I visited a small specialist maker of drain equipment that sells through dealers to towns and contractors. They want a tethered six-wheel sewer inspection crawler with a powered lift and a pan-and-rotate camera, about 150 a year. It is a middle-priced product: cost counts, but a crawler stuck in a pipe or waiting for repair hurts them more.

**The pipe**
- Round pipes from 250 mm inside, with joint offsets up to 20 mm.
- In 300 to 400 mm pipes the operator must set the lens on the pipe's centre from the surface.
- Water, grit and grease. IP68, under 5 m of water.

**Getting it there**
- One person handles it at the manhole: 15 kg at most.
- It is turned level in a 1 m chamber: 700 mm at most from camera to tether plug, in any pose.
- At least 0.2 m/s, and 40 N of pull on the tether in a wet pipe.

**Seeing**
- The camera looks at least 120 degrees away from straight ahead, both ways.
- It follows a joint all round within 15 s and can carry on the same way without unwinding.
- The operator also needs to see behind when backing.
- The camera head carries a 0.1 kg clip-on laser.

**What it connects to**
- Their existing reel: 150 m of 7 mm tether with a supply pair, a command pair and a video pair. It delivers 48 V and 150 W at the crawler and makes up the cable loss itself.

**When things go wrong**
- A dead crawler is winched home with up to 500 N, none of it through the electrical connection.
- A raised camera that catches on the way must not wreck the machine.
- Dealers change wheels and lamps with hand tools, without opening any watertight room.

Processes and suppliers are open.

---

**What a round pipe does to the layout**

The 250 mm pipe sets the section. Wheels in a round pipe stand on their outer shoulders, so the crawler rides high. With 120 mm tyres and 192 mm over the hub discs, the axle line sits 35 mm below the centre of a 250 pipe. To centre the lens I need it 127 mm above the tyres' lowest line in a 300 pipe and 184 mm in a 400. A fixed mast can't do both. A telescopic column could, but its sliding faces would stand in sand.

I choose two arms of 165 mm with a guide link beside each, as a parallelogram, so the camera stays level. Between 2 and 58 degrees the lens goes from 98 to 232 mm. Folded, the upper lamp is the highest solid point at 171 mm, which leaves 49 mm under the crown of a 250 pipe. The arms fold forward above the side walls of an open channel in the body. The camera housing drops into that channel, and the carrier hangs just ahead of the nose.

**Driving six wheels from one box**

A motor in every wheel means six motors and six wet cable entries. I take one motor per side and steer by skidding. Each motor is 32 mm in diameter and 92 mm long, so two end to end across the body would need 184 mm. They lie lengthwise instead, side by side in a box 65.6 mm wide, and each turns its rear axle through bevel gears of 1.5:1.

Spur gears in the side carry the drive forward. Axles stand 130 mm apart with gears of 32.5 mm pitch diameter. One idler between two of them would be 97.5 mm, and the side is only 71 mm high. Three idlers of the same 26 teeth, module 1.25, fit exactly and turn all axles the same way. If a whole side's 4 N m goes forward, a tooth carries 4/0.01625 = 246 N, about 100 MPa at its root.

The motor gives 3 N m at 60 rpm, so 40 rpm and about 4 N m at the axle after losses. That is 0.25 m/s, and 2 x 4/0.06 = 133 N from both sides. With all 12 kg on one side and a friction of 0.6, the tyres slip at 4.2 N m, so grip gives out at about the motor's rating. The middle wheels are 93 mm and hang 13.5 mm clear of a flat floor; they catch the crawler on a ridge. Their rims run 22% slower than the main ones, so they scrub when they touch.

Each axle is stainless 420, one piece with its gear. It runs in a ball bearing on each side of the gear and leaves through a pressure seal with a dust lip. The seal's track is hardened and ground, because grit would groove a soft shaft.

**Raising the lens, and letting it fall when it catches**

The raised mass, with the laser, is about 2.1 kg by my estimate: 2.1 x 9.81 x 0.165 = 3.4 N m with the arms level. Two 60 N gas springs act 30 mm from the pivot there and give 3.6 N m. At 58 degrees they give 2.2 N m against 1.8. The motor therefore mostly moves friction and dirt.

A screw jack would lie in the open channel, so I use a steel worm and a bronze sector of 30:1 inside a sealed case. The motor's 0.8 N m, times 30 and an efficiency near a third, makes 8 N m at 10 degrees per second. The lead angle is 4.8 degrees, so the worm holds the lift without a brake as long as friction stays above about 0.08. Grease and shaking can bring it near that, so holding is to be tested.

The sector sits on a tolerance ring that slips at 16 N m. With the lift at the top, that is 16/0.140 = 114 N on the camera, so a snagged camera folds down while the crawler is winched home. The lower the camera stands, the more pull that takes: 194 N at 30 degrees and 500 N at about 11. Driving the lift down onto its stops sets a slipped ring right again. The price is a warning label: never lift the crawler by its camera. A label won't stop a hurried hand at the manhole, so a red carrying strap, cut from fabric-reinforced belting, lies ready on the lid. By my sum the crawler balances about 25 mm ahead of the middle axles with the lift folded. Two M4 screws hold the strap to the bulkhead 19.5 mm ahead of them, so the crawler hangs nearly level. At 13 kg each leg of 12 x 2.5 mm carries 13 x 9.81/2 = 64 N, about 2 MPa. The strap lies round the lid's raised pad and 0.5 mm below its top, where it hides nothing from the rear camera; if it curls with wear, two screws change it.

**Turning the head without twisting its wires**

"Carry on without unwinding" rules out a loop of cable, so the fork turns on a hollow spindle with a slip ring behind it. A micro motor of 0.1 N m drives it through 18 and 42 teeth: 0.21 N m after losses, and 32 degrees per second under load. The second such motor lies in the fork's base and pans the head through 18 and 62 teeth: 0.27 N m, 135 degrees each way. A laser whose centre lies 10 mm ahead of the head's face needs only about 0.04 N m; the rest is for the seals and the head's own imbalance. Both axes have slipping rings, at 0.45 and 0.6 N m, to spare the small gearheads.

A sideways knock of the same 114 N at the pan axis, 71 mm ahead of the front spindle bearing, loads that bearing with about 550 N, within its static rating of about 0.9 kN. The 194 N at 30 degrees of lift would give about 930 N and use that up, so from there down the carrier needs a guard.

A three-LED lamp stands above the carrier and another below it, and a small ring of LEDs surrounds the lens. The reversing camera sits in the back of the upper lamp.

**Keeping water out, and making 150**

Body and camera are filled with dry air at 1 bar over, and a sensor in each reports a leak. Five metres of water press with 0.5 bar, so a failing seal blows bubbles outward first.

At 150 a year a die-casting tool would not pay, and a casting would still need every bearing seat and O-ring groove machined. The structure is therefore 6061 aluminium, milled or turned and anodised. Links, their brackets and the micro motors' plates are laser-cut stainless. Only the tyres need a mould. Motors, bevel gears, bearings, seals, gas springs, slip ring and camera modules are bought.

**Tether, wires and the way home**

The tether's plug has six contacts and enters a block that swings from level to 90 degrees up, for the pull under a manhole. A jumper leads into the body, where a converter makes 24 V. With every motor at its limit the load is 4.2 + 0.85 + 0.5 + 0.08 = 5.63 A, or 135 W. One lead loops from the deck to the camera housing, with slack for the lift.

Winching force bypasses the plug. A clamp on the tether, backed by a swaged ferrule, pulls on one doubled wire, looped through a shackle on an eye bolt; it must be set so that it tightens first.

**Building and mending it**

Axles and idlers go into the chassis first, then the drive unit, then the lift gearbox through the open channel. The camera, fork and head are built and wired on the bench. Arms, springs and camera follow, then side covers, links, tail, lid, carrying strap and wheels. Several bearings must be pressed with their inner rings backed, or the force goes through the balls.

A lamp comes off with one screw and unplugs from a potted socket. Each wheel comes off with its one centre screw; on a main wheel, key and screw pass through the hole in the outer disc.

**Check against the brief**

- 250 mm pipe: met, 49 mm free above the folded lamp, and 29 at a 20 mm offset. The soft camera lead needs watching there: its loop must be measured with the lift folded, and tied lower if it rubs.
- Lens centred from 300 to 400 mm: met, as 127 and 184 mm lie within the lift's 98 to 232; the range reaches about 490.
- Length: met, 633 of 700 mm with the lift folded, the tail level and the head at its worst angle.
- Mass: met at the estimated 12 kg. My sum of the pieces is nearer 13, still under 15; to be weighed with the guard.
- Speed: met, 0.25 m/s on the flat and about 0.22 in a 250 mm pipe, where the tyres roll on their shoulders at a radius of 54 mm.
- Pull of 40 N: met by the motors' 133 N. It needs a friction of 40/118 = 0.34, so grease is to be tested.
- 20 mm offsets: 25 mm lies free under the belly and 22 under the shackle; climbing is to be tested.
- View: met. The head pans 135 degrees each way; straight up or down, a lamp stands in the line of sight at 135 but not at 120. A full turn takes 11 s and is endless. Seal drag in the cold is to be tested.
- View behind: to be tested. With the lift folded, the rear camera looks out only 18 mm above the lid's raised pad, past the camera's lead, and the lid hides a flat floor for about 2 m behind the body. If that is too much, the camera must sit higher; if the lead is in the way, it must move aside.
- Laser: it takes 0.04 of the rotate drive's 0.21 N m; whether seals and imbalance stay within the rest has to be measured. A thick one would meet the fork's base before 135 degrees of pan, so its shape is still to be agreed.
- Reel supply: to be tested. 135 W at 24 V stays within the reel's 150 W only if the converter is at least 90% efficient; otherwise the drive motors' current limit must come down. Six contacts suit the three pairs, but the maker must still say whether the reel takes RS-485 commands and balanced video.
- IP68 at 5 m: to be tested, the lamps above all, since no air pressure backs their gaskets.
- 500 N winching: the shackle is rated at 2 kN; eye bolt, clamp and swages are to be tested, and so is the tether's slack beside the wire, which is scant with the tail level. If the tether tightens first, the clamp must grip it further out.
- Snagged camera: missed below about 11 degrees of lift, where a 500 N winch no longer slips the ring and the pull reaches the camera's bearings. Above that the ring yields by calculation, at 114 N with the lift at the top; to be tested. From 30 degrees down, where a sideways catch can overload the front spindle bearing before the ring slips, the carrier must still get a guard before release, which shields fork and head from behind, leads the pull into the arms and leaves the line of sight at 120 degrees free. Just above the fold, arms and links lie only 11.1 mm apart, so 500 N caught on the camera's axis, 27 mm below the arm pivots, loads the arms with 500 x (1 + 27/11.1) = 1716 N, and more if caught lower; the strength of pivots, links and lift bearings has to be worked out for that.
- Wheels and lamps without opening sealed rooms: met; the wheel screws lie outside the shaft seals, and the lamps' potted sockets stay in the carrier.
- Cost: not costed. The many milling set-ups are the risk, so they need quotes before release.

Weak spots remain. The 260 mm wheelbase is long for a track of about 155 mm, so it holds its course well but pivots badly. The wheels have no brake, so it must be tried whether the gearheads hold the crawler on a slope. The rotate gears mesh out of sight and can't be adjusted, so they depend on machined centring. I claim no protection for explosive sewer gas, so the instructions demand that fresh air is blown through the pipe all the while, that a gas detector where it comes out reads clear before the reel's 48 V is switched on, and that the operator cuts the supply at its alarm. Pipes that can't be cleared of gas are barred to this crawler. The model doesn't yet include the carrier's guard or the warning label.

design.py (build123d, millimetres) builds the pieces and their assembly, and ends with product, the parts list, where each made piece names the folder of its shop programs. Its other words: bodies: what moves as one, the first standing still; joins: how the copies of a body hold; joints: a tree, each at 0 in the pose drawn; flexible: thin and springy; stops: copies that meet at the end of a range; loops: pins that close a linkage; couples: gears, screws, belts and cables; rolls: how it runs on the floor; cables: drawn only; order: each copy with the way it comes from, and how far; show: about six seconds of the product at work; along: threaded on before the wire is fixed; yearly: how many are made in a year; spec: the ratings, loads, sizes and flows of such a product; drives: what moves each axis; tools: tool points with their payload. Part 1 of 4:

FILE: design.py
"""Six-wheel sewer inspection crawler with a powered lift and a pan-and-rotate camera. It faces -x; its left side is -y."""
from functools import cache
from math import acos, asin, atan2, copysign, cos, degrees, hypot, pi, radians, sin, sqrt, tan

from build123d import *

# Every screw is set with a removable thread locker, the gears run in grease, and body and camera hold dry air at 1 bar over, which a sensor in each reports

# ---- Chassis: x from the middle axle, z from the floor
AXLE_Z, AXLE_PITCH = 60, 130
AXLES = (-AXLE_PITCH, 0, AXLE_PITCH)
FRONT, REAR, HALF = -172, 164, 44  # the carrier folds down 3 ahead of the nose
BELLY, WALL_TOP, RIM, DECK = 25, 96, 125, 136
NOSE_BEVEL, CHIN_BEVEL = 17, 7
CHANNEL_HALF, CHANNEL_FLOOR = 30, 53
RAMP_START, RAMP_END, RAMP_FLOOR = -113, -74, 84  # the gas springs fold into these ramps
BULKHEAD, LID_FRONT = -27, -12
BOX_FRONT, BOX_REAR, BOX_HALF, BOX_FLOOR, BOX_R = -4, 152, 32.8, 37, 10
CORD, GROOVE_W, GROOVE_DEEP = 1.5, 2, 1.15  # all static O-rings, squeezed 23%
SEAL_T, SQUEEZE = 0.5, 0.2  # flat gaskets: the sheet, and the share of its thickness that it gives
SEAL_GAP = SEAL_T * (1 - SQUEEZE)
LIP_SEAL_W = 6  # the shafts' seals are pressure seals with a dust lip, and run on hardened and ground tracks
LID_SCREWS = [(x, y) for x in (2, 53, 104, 155) for y in (-39.5, 39.5)]
PAD_FRONT, PAD_REAR, PAD_HALF, PAD_H = -2, 88, 29, 3
PAD_NECK, PAD_FLARE = 13, (26, 38)
STRAP_SCREWS, STRAP_T, STRAP_WASHER_T = [(-19.5, y) for y in (-26, 26)], 2.5, 1  # the carrying strap is held near the balance point, and lies round the pad
VALVE_AT, SOCKET_AT, LEAD_H = (14, -23), (66, -8), 10
SOCKET_THREAD, SOCKET_FLAT, NUT_ROOM, NUT_DEEP = 12, 5.1, 26, 7  # M12 x 1: its flat aims the socket forward, and a nut under the lid draws it down on its O-ring
CONVERTER_AT, CONVERTER_HOLES = (38, 16), 51
BOARD_AT, BOARD_SIZE, BOARD_T, BOARD_GAP = (114, 0), (70, 60), 1.6, 6
BOARD_HOLES = [(x, y) for x in (-29, 29) for y in (-24, 24)]
BRIDGES, HEAT_PAD, HEAT_PAD_T = [(-7, 18), (-7, -16)], (14, 9), 1.5  # on the board; soft pads lead the drive bridges' heat into bosses of the lid
HEAT_BOSS = BOARD_GAP - HEAT_PAD_T * (1 - SQUEEZE)
EYE_Z, EYE_REACH, EYE_BORE, REAR_GLAND = 32.5, 12, 12, (26, 111)
SHACKLE_D, SHACKLE_W, SHACKLE_L = 5, 10, 19  # its screw pin parts the relief wire from the crawler

# ---- Side drive: lengths along an axle count from the crawler's middle plane
SPUR_M, SPUR_Z, SPUR_W, SPUR_Y = 1.25, 26, 6, 39.6
IDLERS = [k * SPUR_M * SPUR_Z for k in (-3, -2, -1, 1, 2, 3)]
TRAIN_W, TRAIN_IN, TRAIN_OUT = 37, 39.3, 45.9  # the gear room, mostly in the chassis and partly in the cover
TRAIN_SEAL = TRAIN_W + 4.4
SHAFT_D, HEX = 12, 10
INNER_BEARING, OUTER_BEARING, IDLER_PIN_DEEP, IDLER_SEAT, IDLER_SEAT_DEEP = 34, 46.2, 5, 6.08, 2.6
AXLE_PLAY = 0.2  # end play at each axle's inner shoulder, so that the cover doesn't clamp the bearings
AXLE_SHOULDER, AXLE_GEAR_Y = INNER_BEARING + 5 + AXLE_PLAY, SPUR_Y + AXLE_PLAY
COVER_FACE, COVER_BEVEL, RECESS_Y, BOSS_D, BOSS_Y = 52, 6, 49.5, 32, 59.5
AXLE_SEAL_Y, SEAL_LIP_D = 58.4, 17  # each seal goes in from the inside, against a lip of the cover
RECESS_R, RECESS_BEVEL = (62, 53, 62), 2
COVER_SCREWS = [(x + dx, AXLE_Z + dz) for x in AXLES for dx in (-22, 22) for dz in (-26, 26)]
HUB_SEAT, HEX_START, HEX_CORNERS, AXLE_END, HUB_WEB = 60.5, 62, 10.8, 71, 75  # a 22 degree cone leads from the hexagon to the seal's track; the hub is clamped on the axle's end
BEVEL_M, BEVEL_PINION, BEVEL_WHEEL, BEVEL_FACE, BEVEL_SEAT = 1.25, 16, 24, 5.5, 23.8
MOTOR_X, MOTOR_Y, BRACKET_T, FOOT_T = 99, 16.3, 14.2, 5
PINION_BEARING = 9.1  # from the motor's face: this bearing, right behind the teeth, takes the bevel pair's forces off the gearhead
PINION_OUTSIDE = 20  # the bevel pinion's tips are ground back at the heel, so that the motor's screws pass it once it is pressed into its bearing
FOOT_SCREWS = (19, 39)
DRIVE_MOTOR = dict(d=32, gear=37, can=46, encoder=9, shaft=8, flat=3, reach=20, boss=16, pcd=26, screw=3)
LIFT_MOTOR = dict(d=28, gear=33, can=38, encoder=9, shaft=6, flat=2.5, reach=20, boss=16, pcd=22, screw=2.5)

# ---- Wheels
TYRE_D, TYRE_IN, TYRE_OUT, LUGS, LUG_GAP, LUG_H = 120, 63, 95.5, 24, 5.5, 6.5
DISC_D, DISC_Y, DISC_T, DISC_PCD, FLANGE_D = 52, 93, 3, 31, 80
SMALL_D, SMALL_IN, SMALL_OUT, SMALL_GAP, SMALL_LUG_H = 93, 51, 70.5, 4.5, 5
WHEEL_BOSS, WHEEL_BOSS_Y = 19, 74
PEG_AT, COVER_PEGS = 18, 13  # small blind holes in the middle hub and the gear cover
RIM_LINE = [(72, TYRE_IN), (72, 80), (48, DISC_Y)]  # the tyre's seat on the hub

# ---- Lift
LIFT_X, LIFT_Z = -50, 119
ARM_L, LIFT_ANGLE, LIFT_LOW, LIFT_HIGH = 165, 46, 2, 58
LINK_DX, LINK_DZ, LINK_W, LINK_T, PLATE_T = 32, 10, 18, 4.76, 3.42
ARM_IN, ARM_T, ARM_HUB, ARM_TIP, KEY_ANGLE = 32, 12, 16, 12, 60
SHOULDER, BUSH_FLANGE = 10, 1
STRUT_ALONG, STRUT_FOOT, STRUT_Y = 112, (-58, 90), 38
STRUT_L, STRUT_STROKE, STRUT_D, STRUT_ROD, STRUT_BODY, STRUT_NECK, STRUT_EYE = 138, 35, 12, 4, 60, 14, 3.6
STRUT_FOOT_IN, STRUT_FOOT_OUT, STRUT_FOOT_T, STRUT_FOOT_SCREW = 30.5, 43.5, 7, (-31, 34.5)  # each spring stands in a foot that butts on the bulkhead and comes out upward, with the side cover left on
BRACKET_SCREWS = [(-14.5, 113), (35, 105)]
CASE_FRONT, CASE_HALF, CASE_BOTTOM, CASE_WAIST, CASE_NARROW = -25.5, 29.9, -63, -34, 22.4
CASE_REAR = BULKHEAD - LIFT_X
CASE_SCREWS, CASE_SEAT = [(s * y, z) for s in (-1, 1) for y, z in ((20.5, 13.2), (20.5, -17), (12, -58))], -17  # they go in from the open channel
WORM_M, WORM_PD, SECTOR_Z, SECTOR_W, SECTOR_D, SECTOR_TEETH = 1.5, 18, 30, 12, 49, 7  # 711 N on the teeth at 16 N m
LIFT_CLUTCH_L = 22  # the sector sits on a tolerance ring, which slips at 16 N m, so a snagged camera folds down; folding the lift onto its stops sets it right again
SPUR_PLAY, WORM_PLAY, CAM_PLAY = 0.08, 0.05, 0.05  # backlash, off each tooth
WORM_DROP = (WORM_PD + WORM_M * SECTOR_Z) / 2
WORM_LEAD = pi * WORM_M
SECTOR_TURN = LIFT_ANGLE - (LIFT_LOW + LIFT_HIGH) / 2
WORM_GAP = radians(360 / SECTOR_Z - SECTOR_TURN % (360 / SECTOR_Z)) * WORM_M * SECTOR_Z / 2  # where a tooth stands in the worm
CASE_ROOM, CASE_FLOOR, CASE_ROOF, CASE_SWING, CASE_SEAL, LIFT_BEARING = 13, -15, 13.5, -23, 1.75, 16.5
STOP_DROP, SWING_DROP = 7, 20  # the sector swings into a pocket of the case and a window of the mount, whose roofs are the lift's stops
MOUNT_T, MOUNT_HALF, MOUNT_BOTTOM, MOUNT_SUNK = 7.8, 15, -21, 4  # the mount bears on the bulkhead, which takes the worm's thrust
THRUST_T, HOME_LOBE, HOME_GAP, HOME_D = 5.5, 13, 0.5, 4  # a thrust bearing at each end of the worm; a proximity switch sees the sector's lobe as the lift folds
SHIM_T, END_PLAY = 0.5, 0.05  # the worm's shim is chosen from 0.2 to 0.8 in steps of 0.05, for 0.02 to 0.07 of end play
WORM_SEAT, TIP_SEAT, WORM_FLOAT = 15.01, 13.01, 0.3  # H7: bearings 6700 and 686 are pressed flush onto the worm's ends, and their outer rings slide in mount and case with this room each way
MOUNT_SCREWS = [(-9, -17), (9, -17)]

# ---- Carrier and camera housing: x from the carrier's rear face, z from the camera's axis
CARRIER_L, CARRIER_HALF, CARRIER_TOP, CARRIER_BOTTOM, CARRIER_PAD, CARRIER_BORE = 48, 31, 44, -31, -38, 50
BORE_STEP, BORE_STEPS, BORE_RAMP = 1, (-11, -32), 30  # bores widen in steps, so that no O-ring is squeezed as it passes a cross hole
POST_D, POST_SUNK, POST_COLLAR, POST_COLLAR_L = 12, 5, 15, 8  # the collars land in the arms' notches as the lift folds
ARM_PIVOT = (-40, 27)
LINK_PIVOT = (ARM_PIVOT[0] + LINK_DX, ARM_PIVOT[1] + LINK_DZ)
WIRE_X, LAMP_SCREW_X, LAMP_DOWEL_Y, LAMP_DOWEL_L = -27, -18, 11, 10  # a dowel on each side of its screw locates each lamp, and enters before the plug
LAMP_WAY, LAMP_RING, LAMP_PLUG_L = 7, 10, 6.5  # each lamp's keyed plug floats in silicone, and meets a potted socket in the carrier
LOCK_X, LOCK_DEEP = -8, 1.5  # set screws stand in blind holes of the housing and of the tail's spigot
INDEX_Z = 29
NECK_D, NECK_X, TUBE_D, TUBE_END, TUBE_BORE = 46, -61, 54, 43, 44
TUBE_RINGS, TUBE_FLOOR, FRONT_BEARING = (-43, -17), -30, -53.7
CAP_D, CAP_FLATS, CAP_END, CAP_SPIGOT, CAP_RING, CAP_SCREW = 60, 54, 63, 29, 32, 38
CAP_GLAND, CAP_VALVE, CAP_PEG = (9, -5), (-10, -8), (46, 9)
CAP_SCREW_ANGLES, CAP_SLOT_W, CAP_SLOT_DEEP, TUBE_PEG_X, TUBE_PEG_ANGLES = (40, 140, 270), 4.8, 1, 30, (55, 125)
AIR_X, AIR_Y, AIR_D, AIR_GROOVE, AIR_GROOVE_W = -42, -13.5, 3, 28, 4  # valve and sensor reach fork and head by a hole past the rear bearing, a groove and a cross hole in the spindle
CAM_M, PINION_Z, ROTATE_Z, PAN_Z, CAM_GEAR_W = 0.5, 18, 42, 62, 2.5
ROTATE_CD = CAM_M * (PINION_Z + ROTATE_Z) / 2
PINION_D, PINION_HUB, PINION_TEETH, PINION_SCREW = 7.5, 3.3, 8, 5.6  # from the micro motor's face
COLUMNS, SHORT_POST, LONG_POST, THIN_T = [(-10, 14), (10, -14)], 15, 30, 1.52
ROTATE_FACE = TUBE_FLOOR + SHORT_POST + THIN_T
MICRO_SCREWS, RING_SCREWS, CAMERA_BOARD_D = 4.5, 9.5, 43
ROTATE_PLATE_D, ROTATE_SEAT = TUBE_BORE - 0.06, 4.02  # the plate's rim centres in the housing's bore and the motor's boss in the plate, which fixes the rotate gears' centres
PAN_SEAT = 4.2  # the pan motor's mesh lies open, and is set at assembly
SPINDLE_FLANGE, SPINDLE_BORE, SPINDLE_END, SPINDLE_PCD, SPINDLE_RING = 40, 7, -18, 26, 14.5
SPINDLE_PLUG_X, SPINDLE_PLUG_D, SPINDLE_PLUG_L, ROTOR_SOCKET_L = -23, 8, 10, 7  # the slip ring plugs into the spindle's end, so the fork is wired and closed on the bench
CLUTCH_WALL, ROTATE_CLUTCH_L, PAN_CLUTCH_L = 1, 6, 4  # tolerance rings, which slip before the micro motors' gears are overloaded

# ---- Fork and head: x from the pan axis
PAN_X, PAN_RANGE = -122, 135
PAN_STOP, PAN_STOP_D, PAN_STOP_DEEP = (32.5, 16.5), 4, 5  # a pin that the bezel's side meets just past its range; the encoder counts from there
FORK_NOSE, FORK_H, FORK_BASE, FORK_REAR = 20, 26, 39.5, 57.5
FORK_GAP, FORK_HALF, FORK_FLOOR, CHEEK_T = 21.5, 31, 27.8, 4
VENT_X, FORK_PEGS, FORK_PEG_D, CHEEK_PEG, PRY_ANGLE = 49.5, [(46, -10), (46, 10)], 7, 52, -55
PAN_IDLER = CAM_M * PAN_Z
PAN_MOTOR, PAN_LEDGE, PAN_GEAR_Y, PAN_POST = (47, 12), 20, 28, 10
PAN_ROOM, CHEEK_SEAL, POST_RING = 16.4, 1.7, 6.5  # one O-ring runs round each gear room, another round the big cover's screw
PAN_PLATE_SCREWS = (-11.5, -16)  # below the motor's shaft
CHEEK_SCREWS, CHEEK_SUNK = [(x, z) for x in (36, 54.5) for z in (-22.7, 22.7)], 2.1
WAIST_SCREWS = [(14, z) for z in (-17.3, 17.3)]  # flush screws hold the cheek's nose down against the air
BIG_COVER, BIG_COVER_T, SMALL_COVER, SMALL_COVER_T = 35, 2, 24, 1
TRUNNION_D, TRUNNION_HOLE, TRUNNION_IN, TRUNNION_SCREW, TRUNNION_BORE = 7.98, 8, 12, 17.5, 3.6  # a slip fit in the bearing and in the head
PAN_SEAL_Y, PAN_SEAL_W, PAN_FLANGE_D, PAN_FLANGE_T = 22.2, 3, 13.2, 0.6  # each trunnion is hardened and ground, and runs in a seal with a dust lip and a flanged bearing
PAN_CLUTCH_Y, CLUTCH_RING_Y = 13.6, 19.3  # the pan's tolerance ring lies greased in a blind seat, behind an O-ring
WIRE_RING_Y = 14.3  # this O-ring seals round the wire trunnion, inboard of its set screw
FORK_PLUG, FORK_PLUG_Y, FORK_PLUG_Z = (2, 2.8, 6), 19, (9, 14)  # head and pan motor plug in under the right cheek; the head's plug passes the trunnion's bore
HEAD_D, HEAD_W, HEAD_FRONT, HEAD_SEAM, HEAD_REAR, HEAD_BORE, HEAD_FLOOR = 53, 42, -30, -18, 25, 25, 18
HEAD_SCREWS = [(y, z) for y in (-9, 9) for z in (-21, 21)]
HEAD_SLOTS, CROSS_SLOT = [(-9, 23.2), (0, 25), (9, 23.2)], (20.5, 25.5)
WINDOW_D, WINDOW_T, RING_D, RING_H, LED_RING_D, MODULE_SCREWS = 32, 3, 36, 1.5, 32, 9
SOLDER_ROOM, LED_SEAT, LED_FLAT = 6, 1.4, 15.2  # from the head's seam; a flat on the LED ring keeps the camera module square to the pan axis
WINDOW_LIP, WINDOW_OPEN, SPACER_D, SPACER_L, SPACER_THREAD = 2.8, 26, 33, 4, 8.7  # the threaded spacer clamps the window on the bezel's lip, over an O-ring in a closed groove
LED_PAD_T, TILT_SCREWS = 5, 5.5  # a foam ring, squeezed 30%, holds the LED ring on its seat

# ---- Lamps: x from the body's front face, z from its foot
LENS_PITCH, LENS_D, LAMP_R, LAMP_H, LENS_RISE = 22, 19, 11.5, 29, 4
LENSES = [(-LENS_PITCH, LAMP_R), (0, LAMP_R + LENS_RISE), (LENS_PITCH, LAMP_R)]
BEZEL_L, UPPER_L, LOWER_L, LAMP_CAP_L = 21.5, 35, 26, 18
FLUTE_START, FLUTE_W, FLUTE_Z, CROWN_FLUTE = 10, 3.4, 22.4, (10, 27.2)
SIDE_FLUTES = [(30, 4.5, FLUTE_W), (31.6, 13.5, 6)]  # floor, height, width
UPPER_X, LOWER_X = -42, -34
LED_POCKET, LED_Z, LED_DEEP, LAMP_SEAT = (58, 14), 14.2, 4, 23.5
WAY_Z, COAX_AT = 10.5, (5.2, LAMP_R + LENS_RISE)
BEZEL_SCREWS, LED_SCREWS = [(y, z) for y in (-12, 12) for z in (4, 24)], [(-11, 17), (11, 17)]
LAMP_CAP_SCREWS = [(-20, LAMP_R + LENS_RISE), (20, LAMP_R + LENS_RISE)]

# ---- Tail: x from its pivot
TAIL_X, TAIL_Z, TAIL_ANGLE, TAIL_HIGH = 181, 91, 8, 90
TAIL_RANGE = [-TAIL_ANGLE, TAIL_HIGH - TAIL_ANGLE]
TAIL_HALF, TAIL_H, TAIL_STEP, TAIL_END, TAIL_WIDE, TAIL_TALL = 16, 12, 34, 62, 19, 15.5
TAIL_SPIGOT, TAIL_SPIGOT_L, TAIL_GLAND_X, PLUG_D, PLUG_L, PLUG_GLAND_L, PLUG_SCREW_X = 22, 12, 49, 29, 36, 18, 5
PLUG_RING, KEY_D, KEY_L, INSERT_D, INSERT_L, POT_END, LINER_D = 9.3, 2, 5, 14, 10, 26, 9  # the plug has a radial O-ring, and a key that enters before the contacts
CONTACTS, CONTACT_L = [(0, 0), (0, 4), (-4, 1), (4, 1), (-2.5, -3.5), (2.5, -3.5)], 4.5  # the live tether has the sockets, the crawler shrouded pins
CLEVIS_HALF, CLEVIS_INSIDE, CLEVIS_SCREWS = 23, TAIL_HALF + 0.2, (-8, 8)
TAIL_RING = 16.5  # O-rings between block and clevis keep grit out of the pivot and hold the tail where the tether leaves it
TETHER_D, CLAMP_AT, CLAMP_D, CLAMP_T, CLAMP_DIP, CLAMP_SCREW, CLAMP_EYE = 7, (420, 0, 31), 22, 9.5, 38, 3.5, 6.5
FERRULE_D, FERRULE_L, SWAGE_D, SWAGE_L, SWAGE_DROP, SPLICE_AT = 14, 9, 6, 20, 14.5, (245, 0, 41)
SHOE_W, SHOE_WAY, SHOE_Z = 5, 5.7, 4.1  # the clamp's screws press a shoe onto the liner and the tether

X, Y, Z = Vector(1, 0, 0), Vector(0, 1, 0), Vector(0, 0, 1)
SIDES = (-1, 1)
PITCH = {1.6: 0.35, 2: 0.4, 2.5: 0.45, 3: 0.5, 4: 0.7, 5: 0.8, 6: 1, 8: 1, 12: 1, 33: 0.75}  # M8, M12 and M33 are fine threads
CLEAR = {1.6: 1.8, 2: 2.4, 2.5: 2.9, 3: 3.4, 4: 4.5, 5: 5.5, 6: 6.6}
LEAD_IN, TIGHT = 0.3, 0.01  # the chamfer at a seat's mouth; how far a bearing's seat is under size
POINT, JIG_POINT = 1 / tan(radians(70)), 1 / tan(radians(59))  # drill points of 140 and 118 degrees


# ---------------------------------------------------------------- Sketches and holes
def side(y):
    return Plane.XZ.offset(-y)


def front(x):
    return Plane.YZ.offset(x)


def level(z):
    return Plane.XY.offset(z)


def polar(r, angle):
    return r * cos(radians(angle)), r * sin(radians(angle))


def outline(*corners):
    """A flat face through corners (x, y) or (x, y, radius)."""
    spots, ends, edges = [Vector(*c[:2]) for c in corners], [], []
    for k, corner in enumerate(corners):
        p = spots[k]
        a, b = (spots[k - 1] - p).normalized(), (spots[(k + 1) % len(spots)] - p).normalized()
        r, half = corner[2] if len(corner) > 2 else 0, radians(a.get_angle(b)) / 2
        ends.append((p + a * r / tan(half), p + (a + b).normalized() * (r / sin(half) - r), p + b * r / tan(half)) if r else (p, None, p))
    for k, (start, middle, end) in enumerate(ends):
        if middle is not None:
            edges.append(Edge.make_three_point_arc(start, middle, end))
        edges.append(Edge.make_line(end, ends[(k + 1) % len(ends)][0]))
    face = Face(Wire(edges))
    return face if face.normal_at().Z > 0 else -face


def section(*corners, along=Z):
    """Half the section of a turned piece, from corners (diameter, length along the axis)."""
    flat = outline(*[(c[0] / 2, *c[1:]) for c in corners])
    return (Plane.XZ if along == Z else Plane((0, 0, 0), Z, Y)) * flat


def spun(*corners):
    return Solid.revolve(section(*corners), 360, Axis.Z)


def drilled(d, depth, flat=False, point=POINT):
    return spun((0, 0), (d, 0), (d, -depth), (0, -depth - (0 if flat else d / 2 * point)))


def tapped(d, depth):
    """A blind thread, drilled two pitches deeper."""
    core, floor = round(d - PITCH[d], 2), -depth - 2 * PITCH[d]
    return spun((0, 0), (d, 0), (d, -depth), (core, -depth), (core, floor), (0, floor - core / 2 * POINT))


def stepped(*steps):
    """A hole of flat steps (diameter, depth from the mouth)."""
    tops = [0] + [depth for _, depth in steps]
    return spun((0, 0), *[p for (d, depth), top in zip(steps, tops) for p in ((d, -top), (d, -depth))], (0, -tops[-1]))


def seat(*steps):
    """A stepped hole with a lead-in, for a bearing, a seal or a pin."""
    d = steps[0][0]
    return stepped(*steps) + spun((0, 0), (d + 2 * LEAD_IN, 0), (d, -LEAD_IN), (0, -LEAD_IN))


def ramp(d, at):
    """Corners of the lead-in from the next wider step of a bore down to that diameter, in the order of falling length."""
    return [(d + BORE_STEP, at), (d, at - BORE_STEP / 2 / tan(radians(BORE_RAMP)))]


def countersunk(d, depth, sunk=0):
    head = 2.24 * d + 0.1
    return spun((0, sunk), (head + 2 * sunk, sunk), (CLEAR[d], (CLEAR[d] - head) / 2), (CLEAR[d], -depth), (0, -depth))


def lock_hole(d):
    return drilled(d + 0.1, LOCK_DEEP, flat=True)


def ring_groove(d):
    """A face groove for an O-ring of mean diameter d."""
    return spun((d - GROOVE_W, 0), (d + GROOVE_W, 0), (d + GROOVE_W, -GROOVE_DEEP), (d - GROOVE_W, -GROOVE_DEEP))


def holes(shape, out, *mouths):
    """Cuts that hole at each mouth, in a face that looks toward out."""
    add([Plane(tuple(p), z_dir=out).location * shape for p in mouths], mode=Mode.SUBTRACT)


def tooth_flank(m, z, backlash):
    """Root, base, pitch and tip points of a 20 degree involute flank: (radius, half the tooth's angle)."""
    r, involute = m * z / 2, lambda a: tan(a) - a
    base, root = r * cos(radians(20)), r - 1.25 * m
    half = lambda at: degrees((pi * m / 2 - backlash) / (2 * r) + involute(radians(20)) - involute(acos(min(1, base / at))))
    return [(at, half(at)) for at in (root, max(base, root), r, r + m)]


def gear_face(m, z, backlash=SPUR_PLAY):
    """A spur gear's outline, with a tooth on +x."""
    root, base, pitch, tip = tooth_flank(m, z, backlash)
    edges = []
    for k in range(z):
        at = lambda point, way, k=k: polar(point[0], k * 360 / z + way * point[1])
        edges += [Edge.make_three_point_arc(at(base, w), at(pitch, w), at(tip, w)) for w in SIDES]
        edges += [Edge.make_line(at(root, w), at(base, w)) for w in SIDES if base[0] > root[0]]
        edges += [Edge.make_three_point_arc(at(tip, -1), at(tip, 0), at(tip, 1)), Edge.make_line(at(root, 1), at(root, -1, k + 1))]
    face = Face(Wire(edges))
    return face if face.normal_at().Z > 0 else -face


def d_shape(d, flat):
    """A circle with a flat, that far below its centre."""
    return (Face(Wire.make_circle(d / 2)) & outline((-d, -flat), (d, -flat), (d, d), (-d, d))).face()


def hexagon(across):
    return outline(*[polar(across / sqrt(3), 30 + 60 * k) for k in range(6)])


# ---------------------------------------------------------------- Body
NOSE = [(FRONT + NOSE_BEVEL, WALL_TOP), (FRONT, WALL_TOP - NOSE_BEVEL), (FRONT, BELLY + CHIN_BEVEL), (FRONT + CHIN_BEVEL, BELLY), (REAR, BELLY)]
BOX_MID, BOX_L = (BOX_FRONT + BOX_REAR) / 2, BOX_REAR - BOX_FRONT
LINK_X, LINK_Z = LIFT_X + LINK_DX, LIFT_Z + LINK_DZ


def make_chassis():
    with BuildPart() as chassis:
        with BuildSketch(side(0)):
            add(outline(*NOSE, (REAR, RIM), (LID_FRONT, RIM), (LID_FRONT, DECK), (BULKHEAD, DECK), (BULKHEAD, RAMP_FLOOR), (RAMP_END, RAMP_FLOOR, 20), (RAMP_START, WALL_TOP)))
        extrude(amount=HALF, both=True)
        with BuildSketch(level(CHANNEL_FLOOR)):
            add(outline((FRONT, -CHANNEL_HALF), (BULKHEAD, -CHANNEL_HALF, 7.5), (BULKHEAD, CHANNEL_HALF, 7.5), (FRONT, CHANNEL_HALF)))
        extrude(amount=DECK, mode=Mode.SUBTRACT)
        with BuildSketch(level(BOX_FLOOR)), Locations((BOX_MID, 0)):
            RectangleRounded(BOX_L, 2 * BOX_HALF, BOX_R)
        extrude(amount=DECK, mode=Mode.SUBTRACT)
        for s in SIDES:  # gear room, its seal, bearing seats and idler pins
            with BuildSketch(side(s * HALF)), Locations((0, AXLE_Z)):
                SlotCenterToCenter(2 * AXLE_PITCH, TRAIN_W)
            extrude(amount=s * (HALF - TRAIN_IN), mode=Mode.SUBTRACT)
            with BuildSketch(side(s * HALF)), Locations((0, AXLE_Z)):
                SlotCenterToCenter(2 * AXLE_PITCH, TRAIN_SEAL + GROOVE_W)
                SlotCenterToCenter(2 * AXLE_PITCH, TRAIN_SEAL - GROOVE_W, mode=Mode.SUBTRACT)
            extrude(amount=s * GROOVE_DEEP, mode=Mode.SUBTRACT)
            deep = TRAIN_IN - INNER_BEARING
            holes(seat((21 - TIGHT, deep), (18, deep + 0.4)), s * Y, *[(x, s * TRAIN_IN, AXLE_Z) for x in AXLES[:2]])
            holes(seat((21 - TIGHT, deep), (18, deep + 2)), s * Y, (AXLE_PITCH, s * TRAIN_IN, AXLE_Z))
            holes(seat((6 - TIGHT, IDLER_PIN_DEEP)), s * Y, *[(x, s * TRAIN_IN, AXLE_Z) for x in IDLERS])
            holes(tapped(3, 5.5), s * Y, *[(x, s * HALF, z) for x, z in COVER_SCREWS])
            holes(tapped(5, 7), s * Y, *[(x, s * HALF, z) for x, z in BRACKET_SCREWS])
            holes(tapped(5, 11), s * Y, (LINK_X, s * HALF, LINK_Z))
            holes(tapped(4, 10.5), Z, (STRUT_FOOT_SCREW[0], s * STRUT_FOOT_SCREW[1], RAMP_FLOOR))
        holes(tapped(3, 6.5), Z, *[(x, y, RIM) for x, y in LID_SCREWS])
        holes(tapped(4, 8), Z, *[(x, y, DECK) for x, y in STRAP_SCREWS])
        holes(tapped(4, 6.5), Z, *[(MOTOR_X + x, 0, BOX_FLOOR) for x in FOOT_SCREWS])
        holes(drilled(29, BOX_FRONT - BULKHEAD, flat=True), -X, (BULKHEAD, 0, LIFT_Z - WORM_DROP))  # the lift motor's window
        holes(drilled(HOME_D + 2, BOX_FRONT - BULKHEAD), -X, (BULKHEAD, 0, LIFT_Z))
        holes(tapped(3, 11), -X, *[(BULKHEAD, y, LIFT_Z + z) for y, z in CASE_SCREWS])
        holes(tapped(4, 9), X, *[(REAR, y, TAIL_Z) for y in CLEVIS_SCREWS])
        holes(tapped(6, 10.5), X, (REAR, 0, EYE_Z))
        holes(stepped((8, 7.5), (7, 22)), X, (REAR, *REAR_GLAND))
    return chassis.part


@cache
def make_right_cover():
    with BuildPart() as cover:
        with BuildSketch(side(HALF)):
            add(outline(*NOSE, (REAR, WALL_TOP - NOSE_BEVEL), (REAR - NOSE_BEVEL, WALL_TOP)))
        extrude(amount=HALF - COVER_FACE)
        chamfer(cover.faces().sort_by(Axis.Y)[-1].edges(), COVER_BEVEL)
        for x, r in zip(AXLES, RECESS_R):  # shallow recesses behind the tyres
            holes(spun((0, 0), (2 * (r + RECESS_BEVEL), 0), (2 * r, -RECESS_BEVEL), (2 * r, RECESS_Y - COVER_FACE), (0, RECESS_Y - COVER_FACE)), Y, (x, COVER_FACE, AXLE_Z))
        with BuildSketch(side(RECESS_Y)), Locations([(x, AXLE_Z) for x in AXLES]):
            Circle(BOSS_D / 2)
        extrude(amount=RECESS_Y - BOSS_Y)
        with BuildSketch(side(HALF)), Locations((0, AXLE_Z)):
            SlotCenterToCenter(2 * AXLE_PITCH, TRAIN_W)
        extrude(amount=HALF - TRAIN_OUT, mode=Mode.SUBTRACT)
        seal_top = OUTER_BEARING + 6  # bearing 6901, then the seal and its lip
        holes(seat((24 - TIGHT, seal_top - TRAIN_OUT)), -Y, *[(x, TRAIN_OUT, AXLE_Z) for x in AXLES])
        holes(seat((22, AXLE_SEAL_Y - seal_top), (SEAL_LIP_D, BOSS_Y - seal_top)), -Y, *[(x, seal_top, AXLE_Z) for x in AXLES])
        holes(drilled(IDLER_SEAT, IDLER_SEAT_DEEP, flat=True), -Y, *[(x, TRAIN_OUT, AXLE_Z) for x in IDLERS])  # the idler pins end here and locate the cover
        holes(countersunk(3, RECESS_Y - HALF), Y, *[(x, RECESS_Y, z) for x, z in COVER_SCREWS])
    return cover.part


def make_left_cover():
    return mirror(make_right_cover(), Plane.XZ)


LID_T, LID_SEAL = DECK - RIM, 2.2


def make_lid():
    with BuildPart() as lid:
        with BuildSketch():
            add(outline((LID_FRONT + 0.1, -HALF), (REAR, -HALF), (REAR, HALF), (LID_FRONT + 0.1, HALF)))
        extrude(amount=LID_T)
        fillet(lid.faces().sort_by(Axis.Z)[-1].edges().sort_by(Axis.X)[1:], 3)
        with BuildSketch(level(LID_T)):
            edge = [(PAD_FRONT, PAD_NECK, 5), (PAD_FLARE[0], PAD_NECK, 10), (PAD_FLARE[1], PAD_HALF, 5), (PAD_REAR, PAD_HALF, 5)]
            add(outline(*[(x, s * y, r) for s in SIDES for x, y, r in edge[::-s]]))
        extrude(amount=PAD_H)
        with BuildSketch(), Locations((BOX_MID, 0)):
            for way, mode in ((1, Mode.ADD), (-1, Mode.SUBTRACT)):
                grow = LID_SEAL + way * GROOVE_W / 2
                RectangleRounded(BOX_L + 2 * grow, 2 * (BOX_HALF + grow), BOX_R + grow, mode=mode)
        extrude(amount=GROOVE_DEEP, mode=Mode.SUBTRACT)
        holes(stepped((6, 4.5), (CLEAR[3], LID_T)), Z, *[(x, y, LID_T) for x, y in LID_SCREWS])
        holes(drilled(8, LID_T), Z, (*VALVE_AT, LID_T))  # M8 x 1
        holes(drilled(SOCKET_THREAD + 2 * GROOVE_W, GROOVE_DEEP, flat=True), Z, (*SOCKET_AT, LID_T + PAD_H))
        holes(drilled(NUT_ROOM, NUT_DEEP, flat=True), -Z, (*SOCKET_AT, 0))
        with BuildSketch() as way_through:
            with Locations(SOCKET_AT):
                add(d_shape(SOCKET_THREAD + 0.2, SOCKET_FLAT + 0.1))
            fillet(way_through.vertices().filter_by(lambda v: v.Y < SOCKET_AT[1] - 1), 2.5)
        extrude(amount=LID_T + PAD_H, mode=Mode.SUBTRACT)
        with BuildSketch(), Locations([(BOARD_AT[0] + x, -y) for x, y in BRIDGES]):
            Rectangle(*HEAT_PAD)
        extrude(amount=-HEAT_BOSS)
        holes(tapped(3, 7), -Z, *[(BOARD_AT[0] + x, y, 0) for x, y in BOARD_HOLES], *[(CONVERTER_AT[0] + s * CONVERTER_HOLES / 2, CONVERTER_AT[1], 0) for s in SIDES])
    return lid.part


def motor_holes(motor, y=0, z=0):
    return [(y + a, z + b) for a, b in (polar(motor["pcd"] / 2, 45 + 90 * k) for k in range(4))]


def make_motor_bracket():
    rise = AXLE_Z - BOX_FLOOR
    with BuildPart() as bracket:
        Box(BRACKET_T, 2 * BOX_HALF - 0.2, rise + 16, align=(Align.MIN, Align.CENTER, Align.MIN))
        with BuildSketch():
            add(outline((0, -20), (BRACKET_T, -20), (BRACKET_T, -14, 5), (45, -14, 4), (45, 14, 4), (BRACKET_T, 14, 5), (BRACKET_T, 20), (0, 20)))
        extrude(amount=FOOT_T)
        for s in SIDES:
            deep = BRACKET_T - PINION_BEARING  # bearing 6801, in line with the motor's register
            holes(seat((21 - TIGHT, deep), (18, deep + 0.5), (DRIVE_MOTOR["boss"] + 0.1, BRACKET_T)), X, (BRACKET_T, s * MOTOR_Y, rise))
            holes(drilled(CLEAR[3], BRACKET_T), -X, *[(0, y, z) for y, z in motor_holes(DRIVE_MOTOR, s * MOTOR_Y, rise)])
        holes(drilled(CLEAR[4], FOOT_T), Z, *[(x, 0, FOOT_T) for x in FOOT_SCREWS])
    return bracket.part


# ---------------------------------------------------------------- Axles and wheels
def axle_blank(driven):
    """The turned shape: an M6 end, a seal track, two journals and the gear between them."""
    gear_d, gear_end = SPUR_M * (SPUR_Z + 2), SPUR_Y + SPUR_W
    inner = [(0, 20), (7.4, 20), (8, 20.3), (8, BEVEL_SEAT - 1), (7, BEVEL_SEAT - 1), (7, BEVEL_SEAT), (11, BEVEL_SEAT), (SHAFT_D, BEVEL_SEAT + 0.5)] if driven else [(0, INNER_BEARING + 0.2), (11, INNER_BEARING + 0.2), (SHAFT_D, INNER_BEARING + 0.7)]
    return inner + [(SHAFT_D, AXLE_SHOULDER), (14.5, AXLE_SHOULDER), (14.5, AXLE_GEAR_Y), (gear_d, AXLE_GEAR_Y), (gear_d, gear_end), (14.5, gear_end), (14.5, OUTER_BEARING), (SHAFT_D, OUTER_BEARING),
                    (SHAFT_D, HUB_SEAT), (HEX_CORNERS, HEX_START), (HEX_CORNERS, AXLE_END - 0.3), (HEX_CORNERS - 0.6, AXLE_END), (0, AXLE_END)]


def axle(driven):
    with BuildPart() as shaft:
        revolve(section(*axle_blank(driven)), Axis.Z)
        with BuildSketch(level(SPUR_Y)):
            Circle(SPUR_M * SPUR_Z)
            add(gear_face(SPUR_M, SPUR_Z), mode=Mode.SUBTRACT)
        extrude(amount=SPUR_W, mode=Mode.SUBTRACT)
        for start, end in [(HEX_START, AXLE_END)] + [(BEVEL_SEAT, INNER_BEARING - 0.2)] * driven:
            with BuildSketch(level(start)):
                Circle(SHAFT_D)
                add(hexagon(HEX - 0.06), mode=Mode.SUBTRACT)
            extrude(amount=end - start, mode=Mode.SUBTRACT)
        holes(tapped(6, 15.5), Z, (0, 0, AXLE_END))
    return shaft.part


def make_axle():
    return axle(False)


def make_drive_axle():
    return axle(True)


def make_idler_gear():
    with BuildPart() as idler:
        extrude(gear_face(SPUR_M, SPUR_Z), SPUR_W)
        holes(drilled(10, SPUR_W), Z, (0, 0, SPUR_W))
    return idler.part


HUB_BORE = [(CLEAR[6], HEX_START), (SHAFT_D + 0.1, HEX_START), (SHAFT_D + 0.1, HUB_SEAT + LEAD_IN), (SHAFT_D + 0.1 + 2 * LEAD_IN, HUB_SEAT)]


def hub_socket():
    """Cuts the blind hexagon, whose floor bears on the axle's end."""
    with BuildSketch(level(HEX_START)) as socket:
        add(hexagon(HEX))
        fillet(socket.vertices(), 1.6)
    extrude(socket.sketch, AXLE_END - HEX_START, mode=Mode.SUBTRACT)


def hub_blank():
    return [*HUB_BORE, (FLANGE_D - 1, HUB_SEAT), (FLANGE_D, HUB_SEAT + 0.5), (FLANGE_D, TYRE_IN), *RIM_LINE, (15, DISC_Y), (15, HUB_WEB), (CLEAR[6], HUB_WEB)]


DISC_HOLES = [polar(DISC_PCD / 2, 90 + 120 * k) for k in range(3)]


def make_main_hub():
    with BuildPart() as hub:
        revolve(section(*hub_blank()), Axis.Z)
        hub_socket()
        holes(tapped(3, 8), Z, *[(x, y, DISC_Y) for x, y in DISC_HOLES])
    return hub.part


def disc_blank():
    return [(11, 0), (DISC_D, 0), (DISC_D, DISC_T - 0.5), (DISC_D - 1, DISC_T), (11, DISC_T)]


def make_hub_disc():
    with BuildPart() as disc:
        revolve(section(*disc_blank()), Axis.Z)
        holes(countersunk(3, DISC_T), Z, *[(x, y, DISC_T) for x, y in DISC_HOLES])
    return disc.part


def small_hub_blank():
    return [*HUB_BORE, (BOSS_D + 2, HUB_SEAT), (BOSS_D + 2, SMALL_IN), (DISC_D, SMALL_IN), (DISC_D, AXLE_END - 0.5), (DISC_D - 1, AXLE_END),
            (WHEEL_BOSS, AXLE_END), (WHEEL_BOSS, WHEEL_BOSS_Y - 1), (WHEEL_BOSS - 2, WHEEL_BOSS_Y), (CLEAR[6], WHEEL_BOSS_Y)]


def make_middle_hub():
    with BuildPart() as hub:
        revolve(section(*small_hub_blank()), Axis.Z)
        hub_socket()
        holes(ring_groove(WHEEL_BOSS + GROOVE_W), Z, (0, 0, AXLE_END))
        holes(drilled(2.5, 4), Z, (-PEG_AT, 0, AXLE_END))
    return hub.part


def tyre(rim, tread, carcass, d, gap):
    """A carcass with lugs that run from the inner face over the shoulder."""
    with BuildPart() as rubber:
        revolve(section(*rim, *tread), Axis.Z)
        with BuildSketch(level(rim[-1][1])), PolarLocations(d / 2, LUGS):
            Rectangle(d / 2.5, gap)
        extrude(amount=d, mode=Mode.SUBTRACT)
        revolve(section(*rim, *carcass), Axis.Z)
    return rubber.part


TYRE_SEAT = [(DISC_D + 1, TYRE_OUT), (DISC_D + 0.6, DISC_Y), *RIM_LINE[::-1]]
SMALL_SEAT = [(DISC_D, SMALL_OUT), (DISC_D, SMALL_IN)]


def make_main_tyre():
    root = TYRE_D - 2 * LUG_H
    return tyre(TYRE_SEAT, [(TYRE_D - 6, TYRE_IN), (TYRE_D, TYRE_IN + 7), (TYRE_D, 84, 22), (90, TYRE_OUT - 0.5), (80, TYRE_OUT - 1)], [(root, TYRE_IN), (root, 84, 16), (84, TYRE_OUT)], TYRE_D, LUG_GAP)


def make_middle_tyre():
    root = SMALL_D - 2 * SMALL_LUG_H
    return tyre(SMALL_SEAT, [(SMALL_D, SMALL_IN), (SMALL_D, 66, 8), (78, SMALL_OUT - 0.5), (70, SMALL_OUT - 1)], [(root, SMALL_IN), (root, 66, 5), (74, SMALL_OUT)], SMALL_D, SMALL_GAP)


# ---------------------------------------------------------------- Lift: the gearbox's origin is on the lift shaft
CASE_TOP = DECK - LIFT_Z


def case_room(half, top, bottom, r=5):
    return outline((-half, top, r), (-half, bottom, r), (half, bottom, r), (half, top, r))


def mount_face(grow):
    """The worm mount's seat, grown all round by that much."""
    return case_room(MOUNT_HALF + grow, CASE_ROOF + grow, MOUNT_BOTTOM - WORM_DROP - grow, 5 + grow)


def make_lift_case():
    with BuildPart() as case:
        with BuildSketch(side(0)):
            add(outline((CASE_FRONT, CASE_TOP, 14), (CASE_FRONT, CASE_BOTTOM, 8), (CASE_REAR, CASE_BOTTOM), (CASE_REAR, CASE_TOP)))
        extrude(amount=CASE_HALF, both=True)
        with BuildSketch(front(0)), Locations([(s * CASE_HALF, CASE_WAIST) for s in SIDES]):
            Rectangle(2 * (CASE_HALF - CASE_NARROW), CASE_WAIST - CASE_BOTTOM, align=(Align.CENTER, Align.MAX))  # clears the channel's round corners
        extrude(amount=-CASE_FRONT, both=True, mode=Mode.SUBTRACT)
        extrude(front(CASE_FLOOR) * case_room(CASE_ROOM, CASE_ROOF, -WORM_DROP - WORM_TIP / 2 - 1), CASE_REAR - CASE_FLOOR, mode=Mode.SUBTRACT)
        extrude(front(CASE_SWING) * case_room(CASE_ROOM, -STOP_DROP, -SWING_DROP), CASE_FLOOR - CASE_SWING, mode=Mode.SUBTRACT)
        extrude(front(MOUNT_FACE) * mount_face(0), MOUNT_T, mode=Mode.SUBTRACT)
        with BuildSketch(front(CASE_REAR)):
            add(mount_face(CASE_SEAL + GROOVE_W / 2))
            add(mount_face(CASE_SEAL - GROOVE_W / 2), mode=Mode.SUBTRACT)
        extrude(amount=-GROOVE_DEEP, mode=Mode.SUBTRACT)
        deep = 5 + 2 * WORM_FLOAT
        holes(seat((TIP_SEAT, deep), (10.5, deep + 0.5)), X, (CASE_FLOOR, 0, -WORM_DROP))
        for s in SIDES:
            holes(seat((22, LIP_SEAL_W + LEAD_IN), (21 - TIGHT, CASE_HALF - LIFT_BEARING), (19, CASE_HALF - LIFT_BEARING + 0.5), (SECTOR_BORE + 0.5, CASE_HALF)), s * Y, (0, s * CASE_HALF, 0))
        holes(stepped((6, CASE_SEAT - CASE_FRONT), (CLEAR[3], CASE_REAR - CASE_FRONT)), -X, *[(CASE_FRONT, y, z) for y, z in CASE_SCREWS])
        holes(tapped(3, 6), X, *[(MOUNT_FACE, y, z - WORM_DROP) for y, z in MOUNT_SCREWS])
    return case.part


MOTOR_SUNK = 2.7


def make_worm_mount():  # z from the motor's face
    with BuildPart() as mount:
        extrude(Pos(0, WORM_DROP) * mount_face(-0.05), MOUNT_T)
        extrude(Pos(0, WORM_DROP) * case_room(SECTOR_W / 2 + 3, -STOP_DROP, -SWING_DROP, 2.5), MOUNT_T, mode=Mode.SUBTRACT)
        holes(seat((WORM_SEAT, 4 + 2 * WORM_FLOAT), (13, MOUNT_T)), Z, (0, 0, MOUNT_T))
        holes(drilled(LIFT_MOTOR["boss"] + 0.1, 2.1, flat=True), -Z, (0, 0, 0))
        holes(stepped((5, MOTOR_SUNK), (CLEAR[2.5], MOUNT_T)), Z, *[(x, y, MOUNT_T) for x, y in motor_holes(LIFT_MOTOR)])
        holes(stepped((6, MOUNT_SUNK), (CLEAR[3], MOUNT_T)), -Z, *[(x, y, 0) for x, y in MOUNT_SCREWS])
        holes(drilled(HOME_D + 0.1, MOUNT_T), Z, (0, WORM_DROP, MOUNT_T))
    return mount.part


MOUNT_FACE = CASE_REAR - MOUNT_T
WORM_TIP, WORM_ROOT, WORM_COLLAR, WORM_SCREW = WORM_PD + 2 * WORM_M, WORM_PD - 2.5 * WORM_M, 14, 7.6
WORM_LOCKS = [(X, LIFT_MOTOR["flat"]), (Y, LIFT_MOTOR["shaft"] / 2)]  # one set screw bears on the flat of the motor's shaft, the other a quarter turn on
WORM_GROOVE = WORM_LEAD / 2 + WORM_PLAY - 2.5 * WORM_M * tan(radians(20))  # its width at the root
WORM_RUN, WORM_START = 5.5, WORM_GAP - 3 * WORM_LEAD  # half the threaded length, and where the groove begins
WORM_NOSE, WORM_END, WORM_BORE = CASE_FLOOR - WORM_FLOAT - 5, MOUNT_FACE + WORM_FLOAT + 4, 17


def worm_blank():
    tip, ahead, behind = WORM_NOSE, CASE_FLOOR + THRUST_T + SHIM_T + END_PLAY, MOUNT_FACE - THRUST_T
    return [(0, tip), (5.4, tip), (6, tip + 0.3), (6, CASE_FLOOR + 0.3), (9.4, CASE_FLOOR + 0.3), (10, CASE_FLOOR + 0.6), (10, ahead), (WORM_COLLAR, ahead), (WORM_COLLAR, -WORM_RUN), (WORM_TIP, -WORM_RUN),
            (WORM_TIP, WORM_RUN), (WORM_COLLAR, WORM_RUN), (WORM_COLLAR, behind), (10, behind), (10, WORM_END - 0.3), (9.4, WORM_END), (0, WORM_END)]

def make_worm():  # single start, right hand
    flank = (WORM_TIP / 2 + 0.3 - WORM_ROOT / 2) * tan(radians(20))
    groove = section((WORM_ROOT, WORM_START - WORM_GROOVE / 2), (WORM_TIP + 0.6, WORM_START - WORM_GROOVE / 2 - flank), (WORM_TIP + 0.6, WORM_START + WORM_GROOVE / 2 + flank), (WORM_ROOT, WORM_START + WORM_GROOVE / 2))
    turn = Solid.sweep(groove, Wire([Edge.make_helix(WORM_LEAD, WORM_LEAD, WORM_PD / 2, (0, 0, WORM_START))]), is_frenet=True)
    with BuildPart() as worm:
        revolve(section(*worm_blank()), Axis.Z)
        for k in range(4):
            add(Pos(0, 0, k * WORM_LEAD) * turn, mode=Mode.SUBTRACT)
        holes(drilled(6.02, WORM_BORE), Z, (0, 0, WORM_END))
        for out, _ in WORM_LOCKS:
            holes(drilled(3, WORM_COLLAR / 2 - 1, flat=True), out, out * WORM_COLLAR / 2 + Z * WORM_SCREW)
    return worm.part


SECTOR_BORE, SECTOR_HUB, SECTOR_END = 14, 22, CASE_ROOM - 0.1  # the hub's ends run between the case's walls, which centre the throat on the worm
SECTOR_FLANK = 90 - (LIFT_HIGH - LIFT_LOW) / 2  # at each end of the range one flank lies level, under its stop
SECTOR_R = WORM_M * SECTOR_Z / 2
SECTOR_ROOT, THROAT_R, ROOT_HALF, ROOT_H = SECTOR_R - 1.25 * WORM_M, WORM_PD / 2 - WORM_M, 0.86, 0.65
SECTOR_GAPS = [(k - SECTOR_TEETH / 2) * 360 / SECTOR_Z for k in range(SECTOR_TEETH + 1)]


def sector_blank():
    seat_d, hub, end = SECTOR_BORE + 2 * CLUTCH_WALL, SECTOR_HUB - 0.4, SECTOR_HUB - 4
    half = [(SECTOR_D, SECTOR_W / 2), (hub, SECTOR_W / 2), (hub, SECTOR_END - 1), (end, SECTOR_END - 1), (end, SECTOR_END)]
    bore = [(seat_d + 2 * LEAD_IN, SECTOR_END), (seat_d, SECTOR_END - LEAD_IN), (seat_d, -LIFT_CLUTCH_L / 2), (SECTOR_BORE, -LIFT_CLUTCH_L / 2), (SECTOR_BORE, -SECTOR_END)]
    return half + bore + [(d, -z) for d, z in half[::-1]]


def sector_flank(way, share, z):
    """A point of the flank that the worm's thread generates: share runs from the root (0) to the tip (1), z across the face."""
    low = sqrt((WORM_TIP / 2 - 0.25) ** 2 - z**2)
    height = low + share * (THROAT_R - 0.3 - low)  # above the worm's axis
    r, lean, rise = hypot(height, z), tan(radians(20)), WORM_LEAD / (2 * pi)
    along = way * ((WORM_LEAD / 2 + WORM_PLAY) / 2 - (r - WORM_PD / 2) * lean) + rise * atan2(z, height)
    touch = (height - WORM_PD / 2) / (way * lean * height / r + rise * z / r**2)  # where its normal meets the pitch line
    return Vector(WORM_DROP - height, touch, z).rotate(Axis.Z, degrees((along - touch) / SECTOR_R))


def sector_root(z):
    height = sqrt((WORM_DROP - SECTOR_ROOT) ** 2 - z**2)
    return Vector(*polar(WORM_DROP - height, degrees(WORM_LEAD / (2 * pi) * atan2(z, height) / SECTOR_R)), z)


def gap_section(z):
    a, b = [[sector_flank(way, k / 6, z) for k in range(1, 7)] for way in SIDES]
    start, end = [sector_root(z) + X * ROOT_H + Y * way * ROOT_HALF for way in SIDES]
    mouth = [a[-1], a[-1] + X, b[-1] + X, b[-1]]
    return Wire([Edge.make_three_point_arc(end, sector_root(z), start), Edge.make_line(start, a[0]), Edge.make_spline(a), *[Edge.make_line(p, q) for p, q in zip(mouth, mouth[1:])], Edge.make_spline(b[::-1]), Edge.make_line(b[0], end)])


def sector_gap():
    return Solid.make_loft([gap_section(k * (SECTOR_W / 2 + 0.3) / 4) for k in range(-4, 5)])


def make_worm_sector():
    flank_end, lobe_end = SECTOR_FLANK - degrees(asin(STOP_DROP / SECTOR_ROOT)), SECTOR_FLANK + 6
    web = [polar(SECTOR_ROOT, flank_end), polar(2 * SECTOR_ROOT, SECTOR_GAPS[-1])]
    lobe = [polar(SECTOR_HUB / 2, lobe_end + degrees(acos(SECTOR_HUB / 2 / HOME_LOBE))), polar(HOME_LOBE, lobe_end), polar(2 * HOME_LOBE, lobe_end / 2)]
    gap = sector_gap()
    with BuildPart() as sector:
        revolve(section(*sector_blank()), Axis.Z)
        Torus(WORM_DROP, THROAT_R, rotation=(0, 0, 180), mode=Mode.SUBTRACT)
        with BuildSketch() as shape:
            add(outline((0, 0), *[(x, s * y) for s in SIDES for x, y in lobe[::-s]]))
            Circle(HOME_LOBE, mode=Mode.INTERSECT)
            Circle(SECTOR_HUB / 2)
            add(outline((STOP_DROP / sin(radians(SECTOR_FLANK)), 0), *[(x, s * y) for s in SIDES for x, y in web[::-s]]))
            fillet(shape.vertices().filter_by(lambda v: abs(hypot(v.X, v.Y) - HOME_LOBE) < 0.01 and v.X > HOME_LOBE / 2), 3.3)
        extrude(amount=CASE_ROOM, both=True, mode=Mode.INTERSECT)
        add([Rot(0, 0, angle) * gap for angle in SECTOR_GAPS], mode=Mode.SUBTRACT)
    return sector.part


ARM_OUT, ARM_KEY, KEY_FLOOR = ARM_IN + ARM_T, 4, 2.5 - SHAFT_D / 2  # square-ended keys to DIN 6885 B bear on the arms' whole width


def lift_shaft_blank():
    half = [(SECTOR_BORE - 0.02, LIFT_BEARING - 1), (SECTOR_BORE - 0.5, LIFT_BEARING), (SHAFT_D, LIFT_BEARING), (SHAFT_D, ARM_OUT - 1.7), (SHAFT_D - 1.4, ARM_OUT), (0, ARM_OUT)]
    return [(d, -z) for d, z in half[::-1]] + half


def make_lift_shaft():
    with BuildPart() as shaft:
        revolve(section(*lift_shaft_blank()), Axis.Z)
        with BuildSketch(front(KEY_FLOOR)), Locations([(0, s * ARM_OUT) for s in SIDES]):
            SlotCenterToCenter(2 * ARM_T, ARM_KEY, rotation=90)
        extrude(amount=-ARM_KEY, mode=Mode.SUBTRACT)
    return shaft.part


ARM_SEAT = SHOULDER - 3.2  # the floor under the pivot screw's head


@cache
def make_right_arm():
    reach, play = hypot(LINK_DX, LINK_DZ), 0.2
    fold = degrees(atan2(LINK_DZ, LINK_DX) + play / reach) + LIFT_LOW
    post = [Vector(ARM_L, 0) + Vector(*polar(reach, 180 - fold - turn)) for turn in (0, 15, 30)]
    with BuildPart() as arm:
        with BuildSketch():
            add(outline((0, 0), polar(ARM_HUB, -68), (38, -5.6, 30), (102, 6.5, 2.5), (103, -9, 8), (ARM_L, -ARM_TIP), (ARM_L, ARM_TIP), (120, 17.5, 60), (0, ARM_HUB)))
            Circle(ARM_HUB)
            with Locations((ARM_L, 0)):
                Circle(ARM_TIP)
            SlotArc(Edge.make_three_point_arc(*post), POST_COLLAR + 2 * play, mode=Mode.SUBTRACT)  # the link's post lands here when folded
        extrude(amount=ARM_T)
        with BuildSketch():
            Circle(SHAFT_D / 2 + 0.01)
            Rectangle(7.8, ARM_KEY, rotation=KEY_ANGLE, align=(Align.MIN, Align.CENTER))  # keyway to DIN 6885
        extrude(amount=ARM_T, mode=Mode.SUBTRACT)
        with BuildSketch(side(5.5)), Locations((STRUT_ALONG - 4, ARM_T / 2)):
            SlotOverall(22, STRUT_EYE + 0.6)  # the gas spring's eye
        extrude(amount=20, mode=Mode.SUBTRACT)
        holes(stepped((13, ARM_T - ARM_SEAT), (8, ARM_T)), Z, (ARM_L, 0, ARM_T))
        holes(drilled(4 - TIGHT, ARM_T), Z, (STRUT_ALONG, 0, ARM_T))
        holes(drilled(2.5, 4), Z, (STRUT_ALONG - 7, 11, ARM_T))
        holes(drilled(4, ARM_HUB - 4, flat=True), -X, (-ARM_HUB, 0, ARM_T / 2))
    return arm.part


def make_left_arm():
    return mirror(make_right_arm(), Plane.XY)


STRUT_RISE, STRUT_FOOT_SLOT = STRUT_FOOT[1] - RAMP_FLOOR, 13


@cache
def make_right_spring_foot():  # x and z from the spring's pin
    heel = BULKHEAD - STRUT_FOOT[0]
    with BuildPart() as foot:
        with BuildSketch(side(STRUT_FOOT_OUT)):
            add(outline((-STRUT_RISE, -STRUT_RISE), (heel, -STRUT_RISE), (heel, STRUT_FOOT_T - STRUT_RISE), (2 * STRUT_RISE, STRUT_FOOT_T - STRUT_RISE, 6), (STRUT_RISE / 2, STRUT_RISE, 5), (-STRUT_RISE, STRUT_RISE, 5)))
        extrude(amount=STRUT_FOOT_OUT - STRUT_FOOT_IN)
        with BuildSketch(), Locations((-STRUT_RISE, STRUT_Y)):
            Rectangle(2 * STRUT_FOOT_SLOT, STRUT_EYE + 0.6)
        extrude(amount=STRUT_RISE, both=True, mode=Mode.SUBTRACT)
        holes(drilled(6 - TIGHT, STRUT_FOOT_OUT), Y, (0, STRUT_FOOT_OUT, 0))
        holes(drilled(CLEAR[4], STRUT_FOOT_T), Z, (STRUT_FOOT_SCREW[0] - STRUT_FOOT[0], STRUT_FOOT_SCREW[1], STRUT_FOOT_T - STRUT_RISE))
    return foot.part


def make_left_spring_foot():
    return mirror(make_right_spring_foot(), Plane.XZ)


def make_link():
    with BuildPart() as link:
        with BuildSketch():
            with Locations((ARM_L / 2, 0)):
                SlotCenterToCenter(ARM_L, LINK_W)
            with Locations((0, 0), (ARM_L, 0)):
                Circle(4, mode=Mode.SUBTRACT)
        extrude(amount=LINK_T)
    return link.part


def make_link_bracket():  # its origin is the link's pivot
    foot = WALL_TOP + 1 - LINK_Z
    with BuildPart() as bracket:
        with BuildSketch():
            add(outline((-8, 7, 6), (-8, foot, 3), (62, foot, 4), (62, -15, 4), (16, -7, 6), (7, 7, 6)))
            Circle(3.01, mode=Mode.SUBTRACT)
            with Locations([(x - LINK_X, z - LINK_Z) for x, z in BRACKET_SCREWS]):
                Circle(CLEAR[5] / 2, mode=Mode.SUBTRACT)
        extrude(amount=PLATE_T)
    return bracket.part


LINK_IN = HALF + PLATE_T + BUSH_FLANGE
POST_L = HALF + PLATE_T - CARRIER_HALF


POST_STUD, POST_RELIEF = -POST_SUNK - 9, 6.6


def post_blank():  # its full diameter stands in the carrier, on an M8 x 1 stud
    return [(0, POST_STUD), (6.8, POST_STUD), (8, POST_STUD + 0.6), (8, -POST_SUNK - 2), (POST_RELIEF, -POST_SUNK - 2), (POST_RELIEF, -POST_SUNK), (POST_D - 0.43, -POST_SUNK), (POST_D - 0.03, 0.2 - POST_SUNK),
            (POST_D - 0.03, 0.5), (POST_COLLAR, 0.5), (POST_COLLAR, POST_COLLAR_L), (POST_D - 0.03, POST_COLLAR_L), (POST_D - 0.03, POST_L), (0, POST_L)]
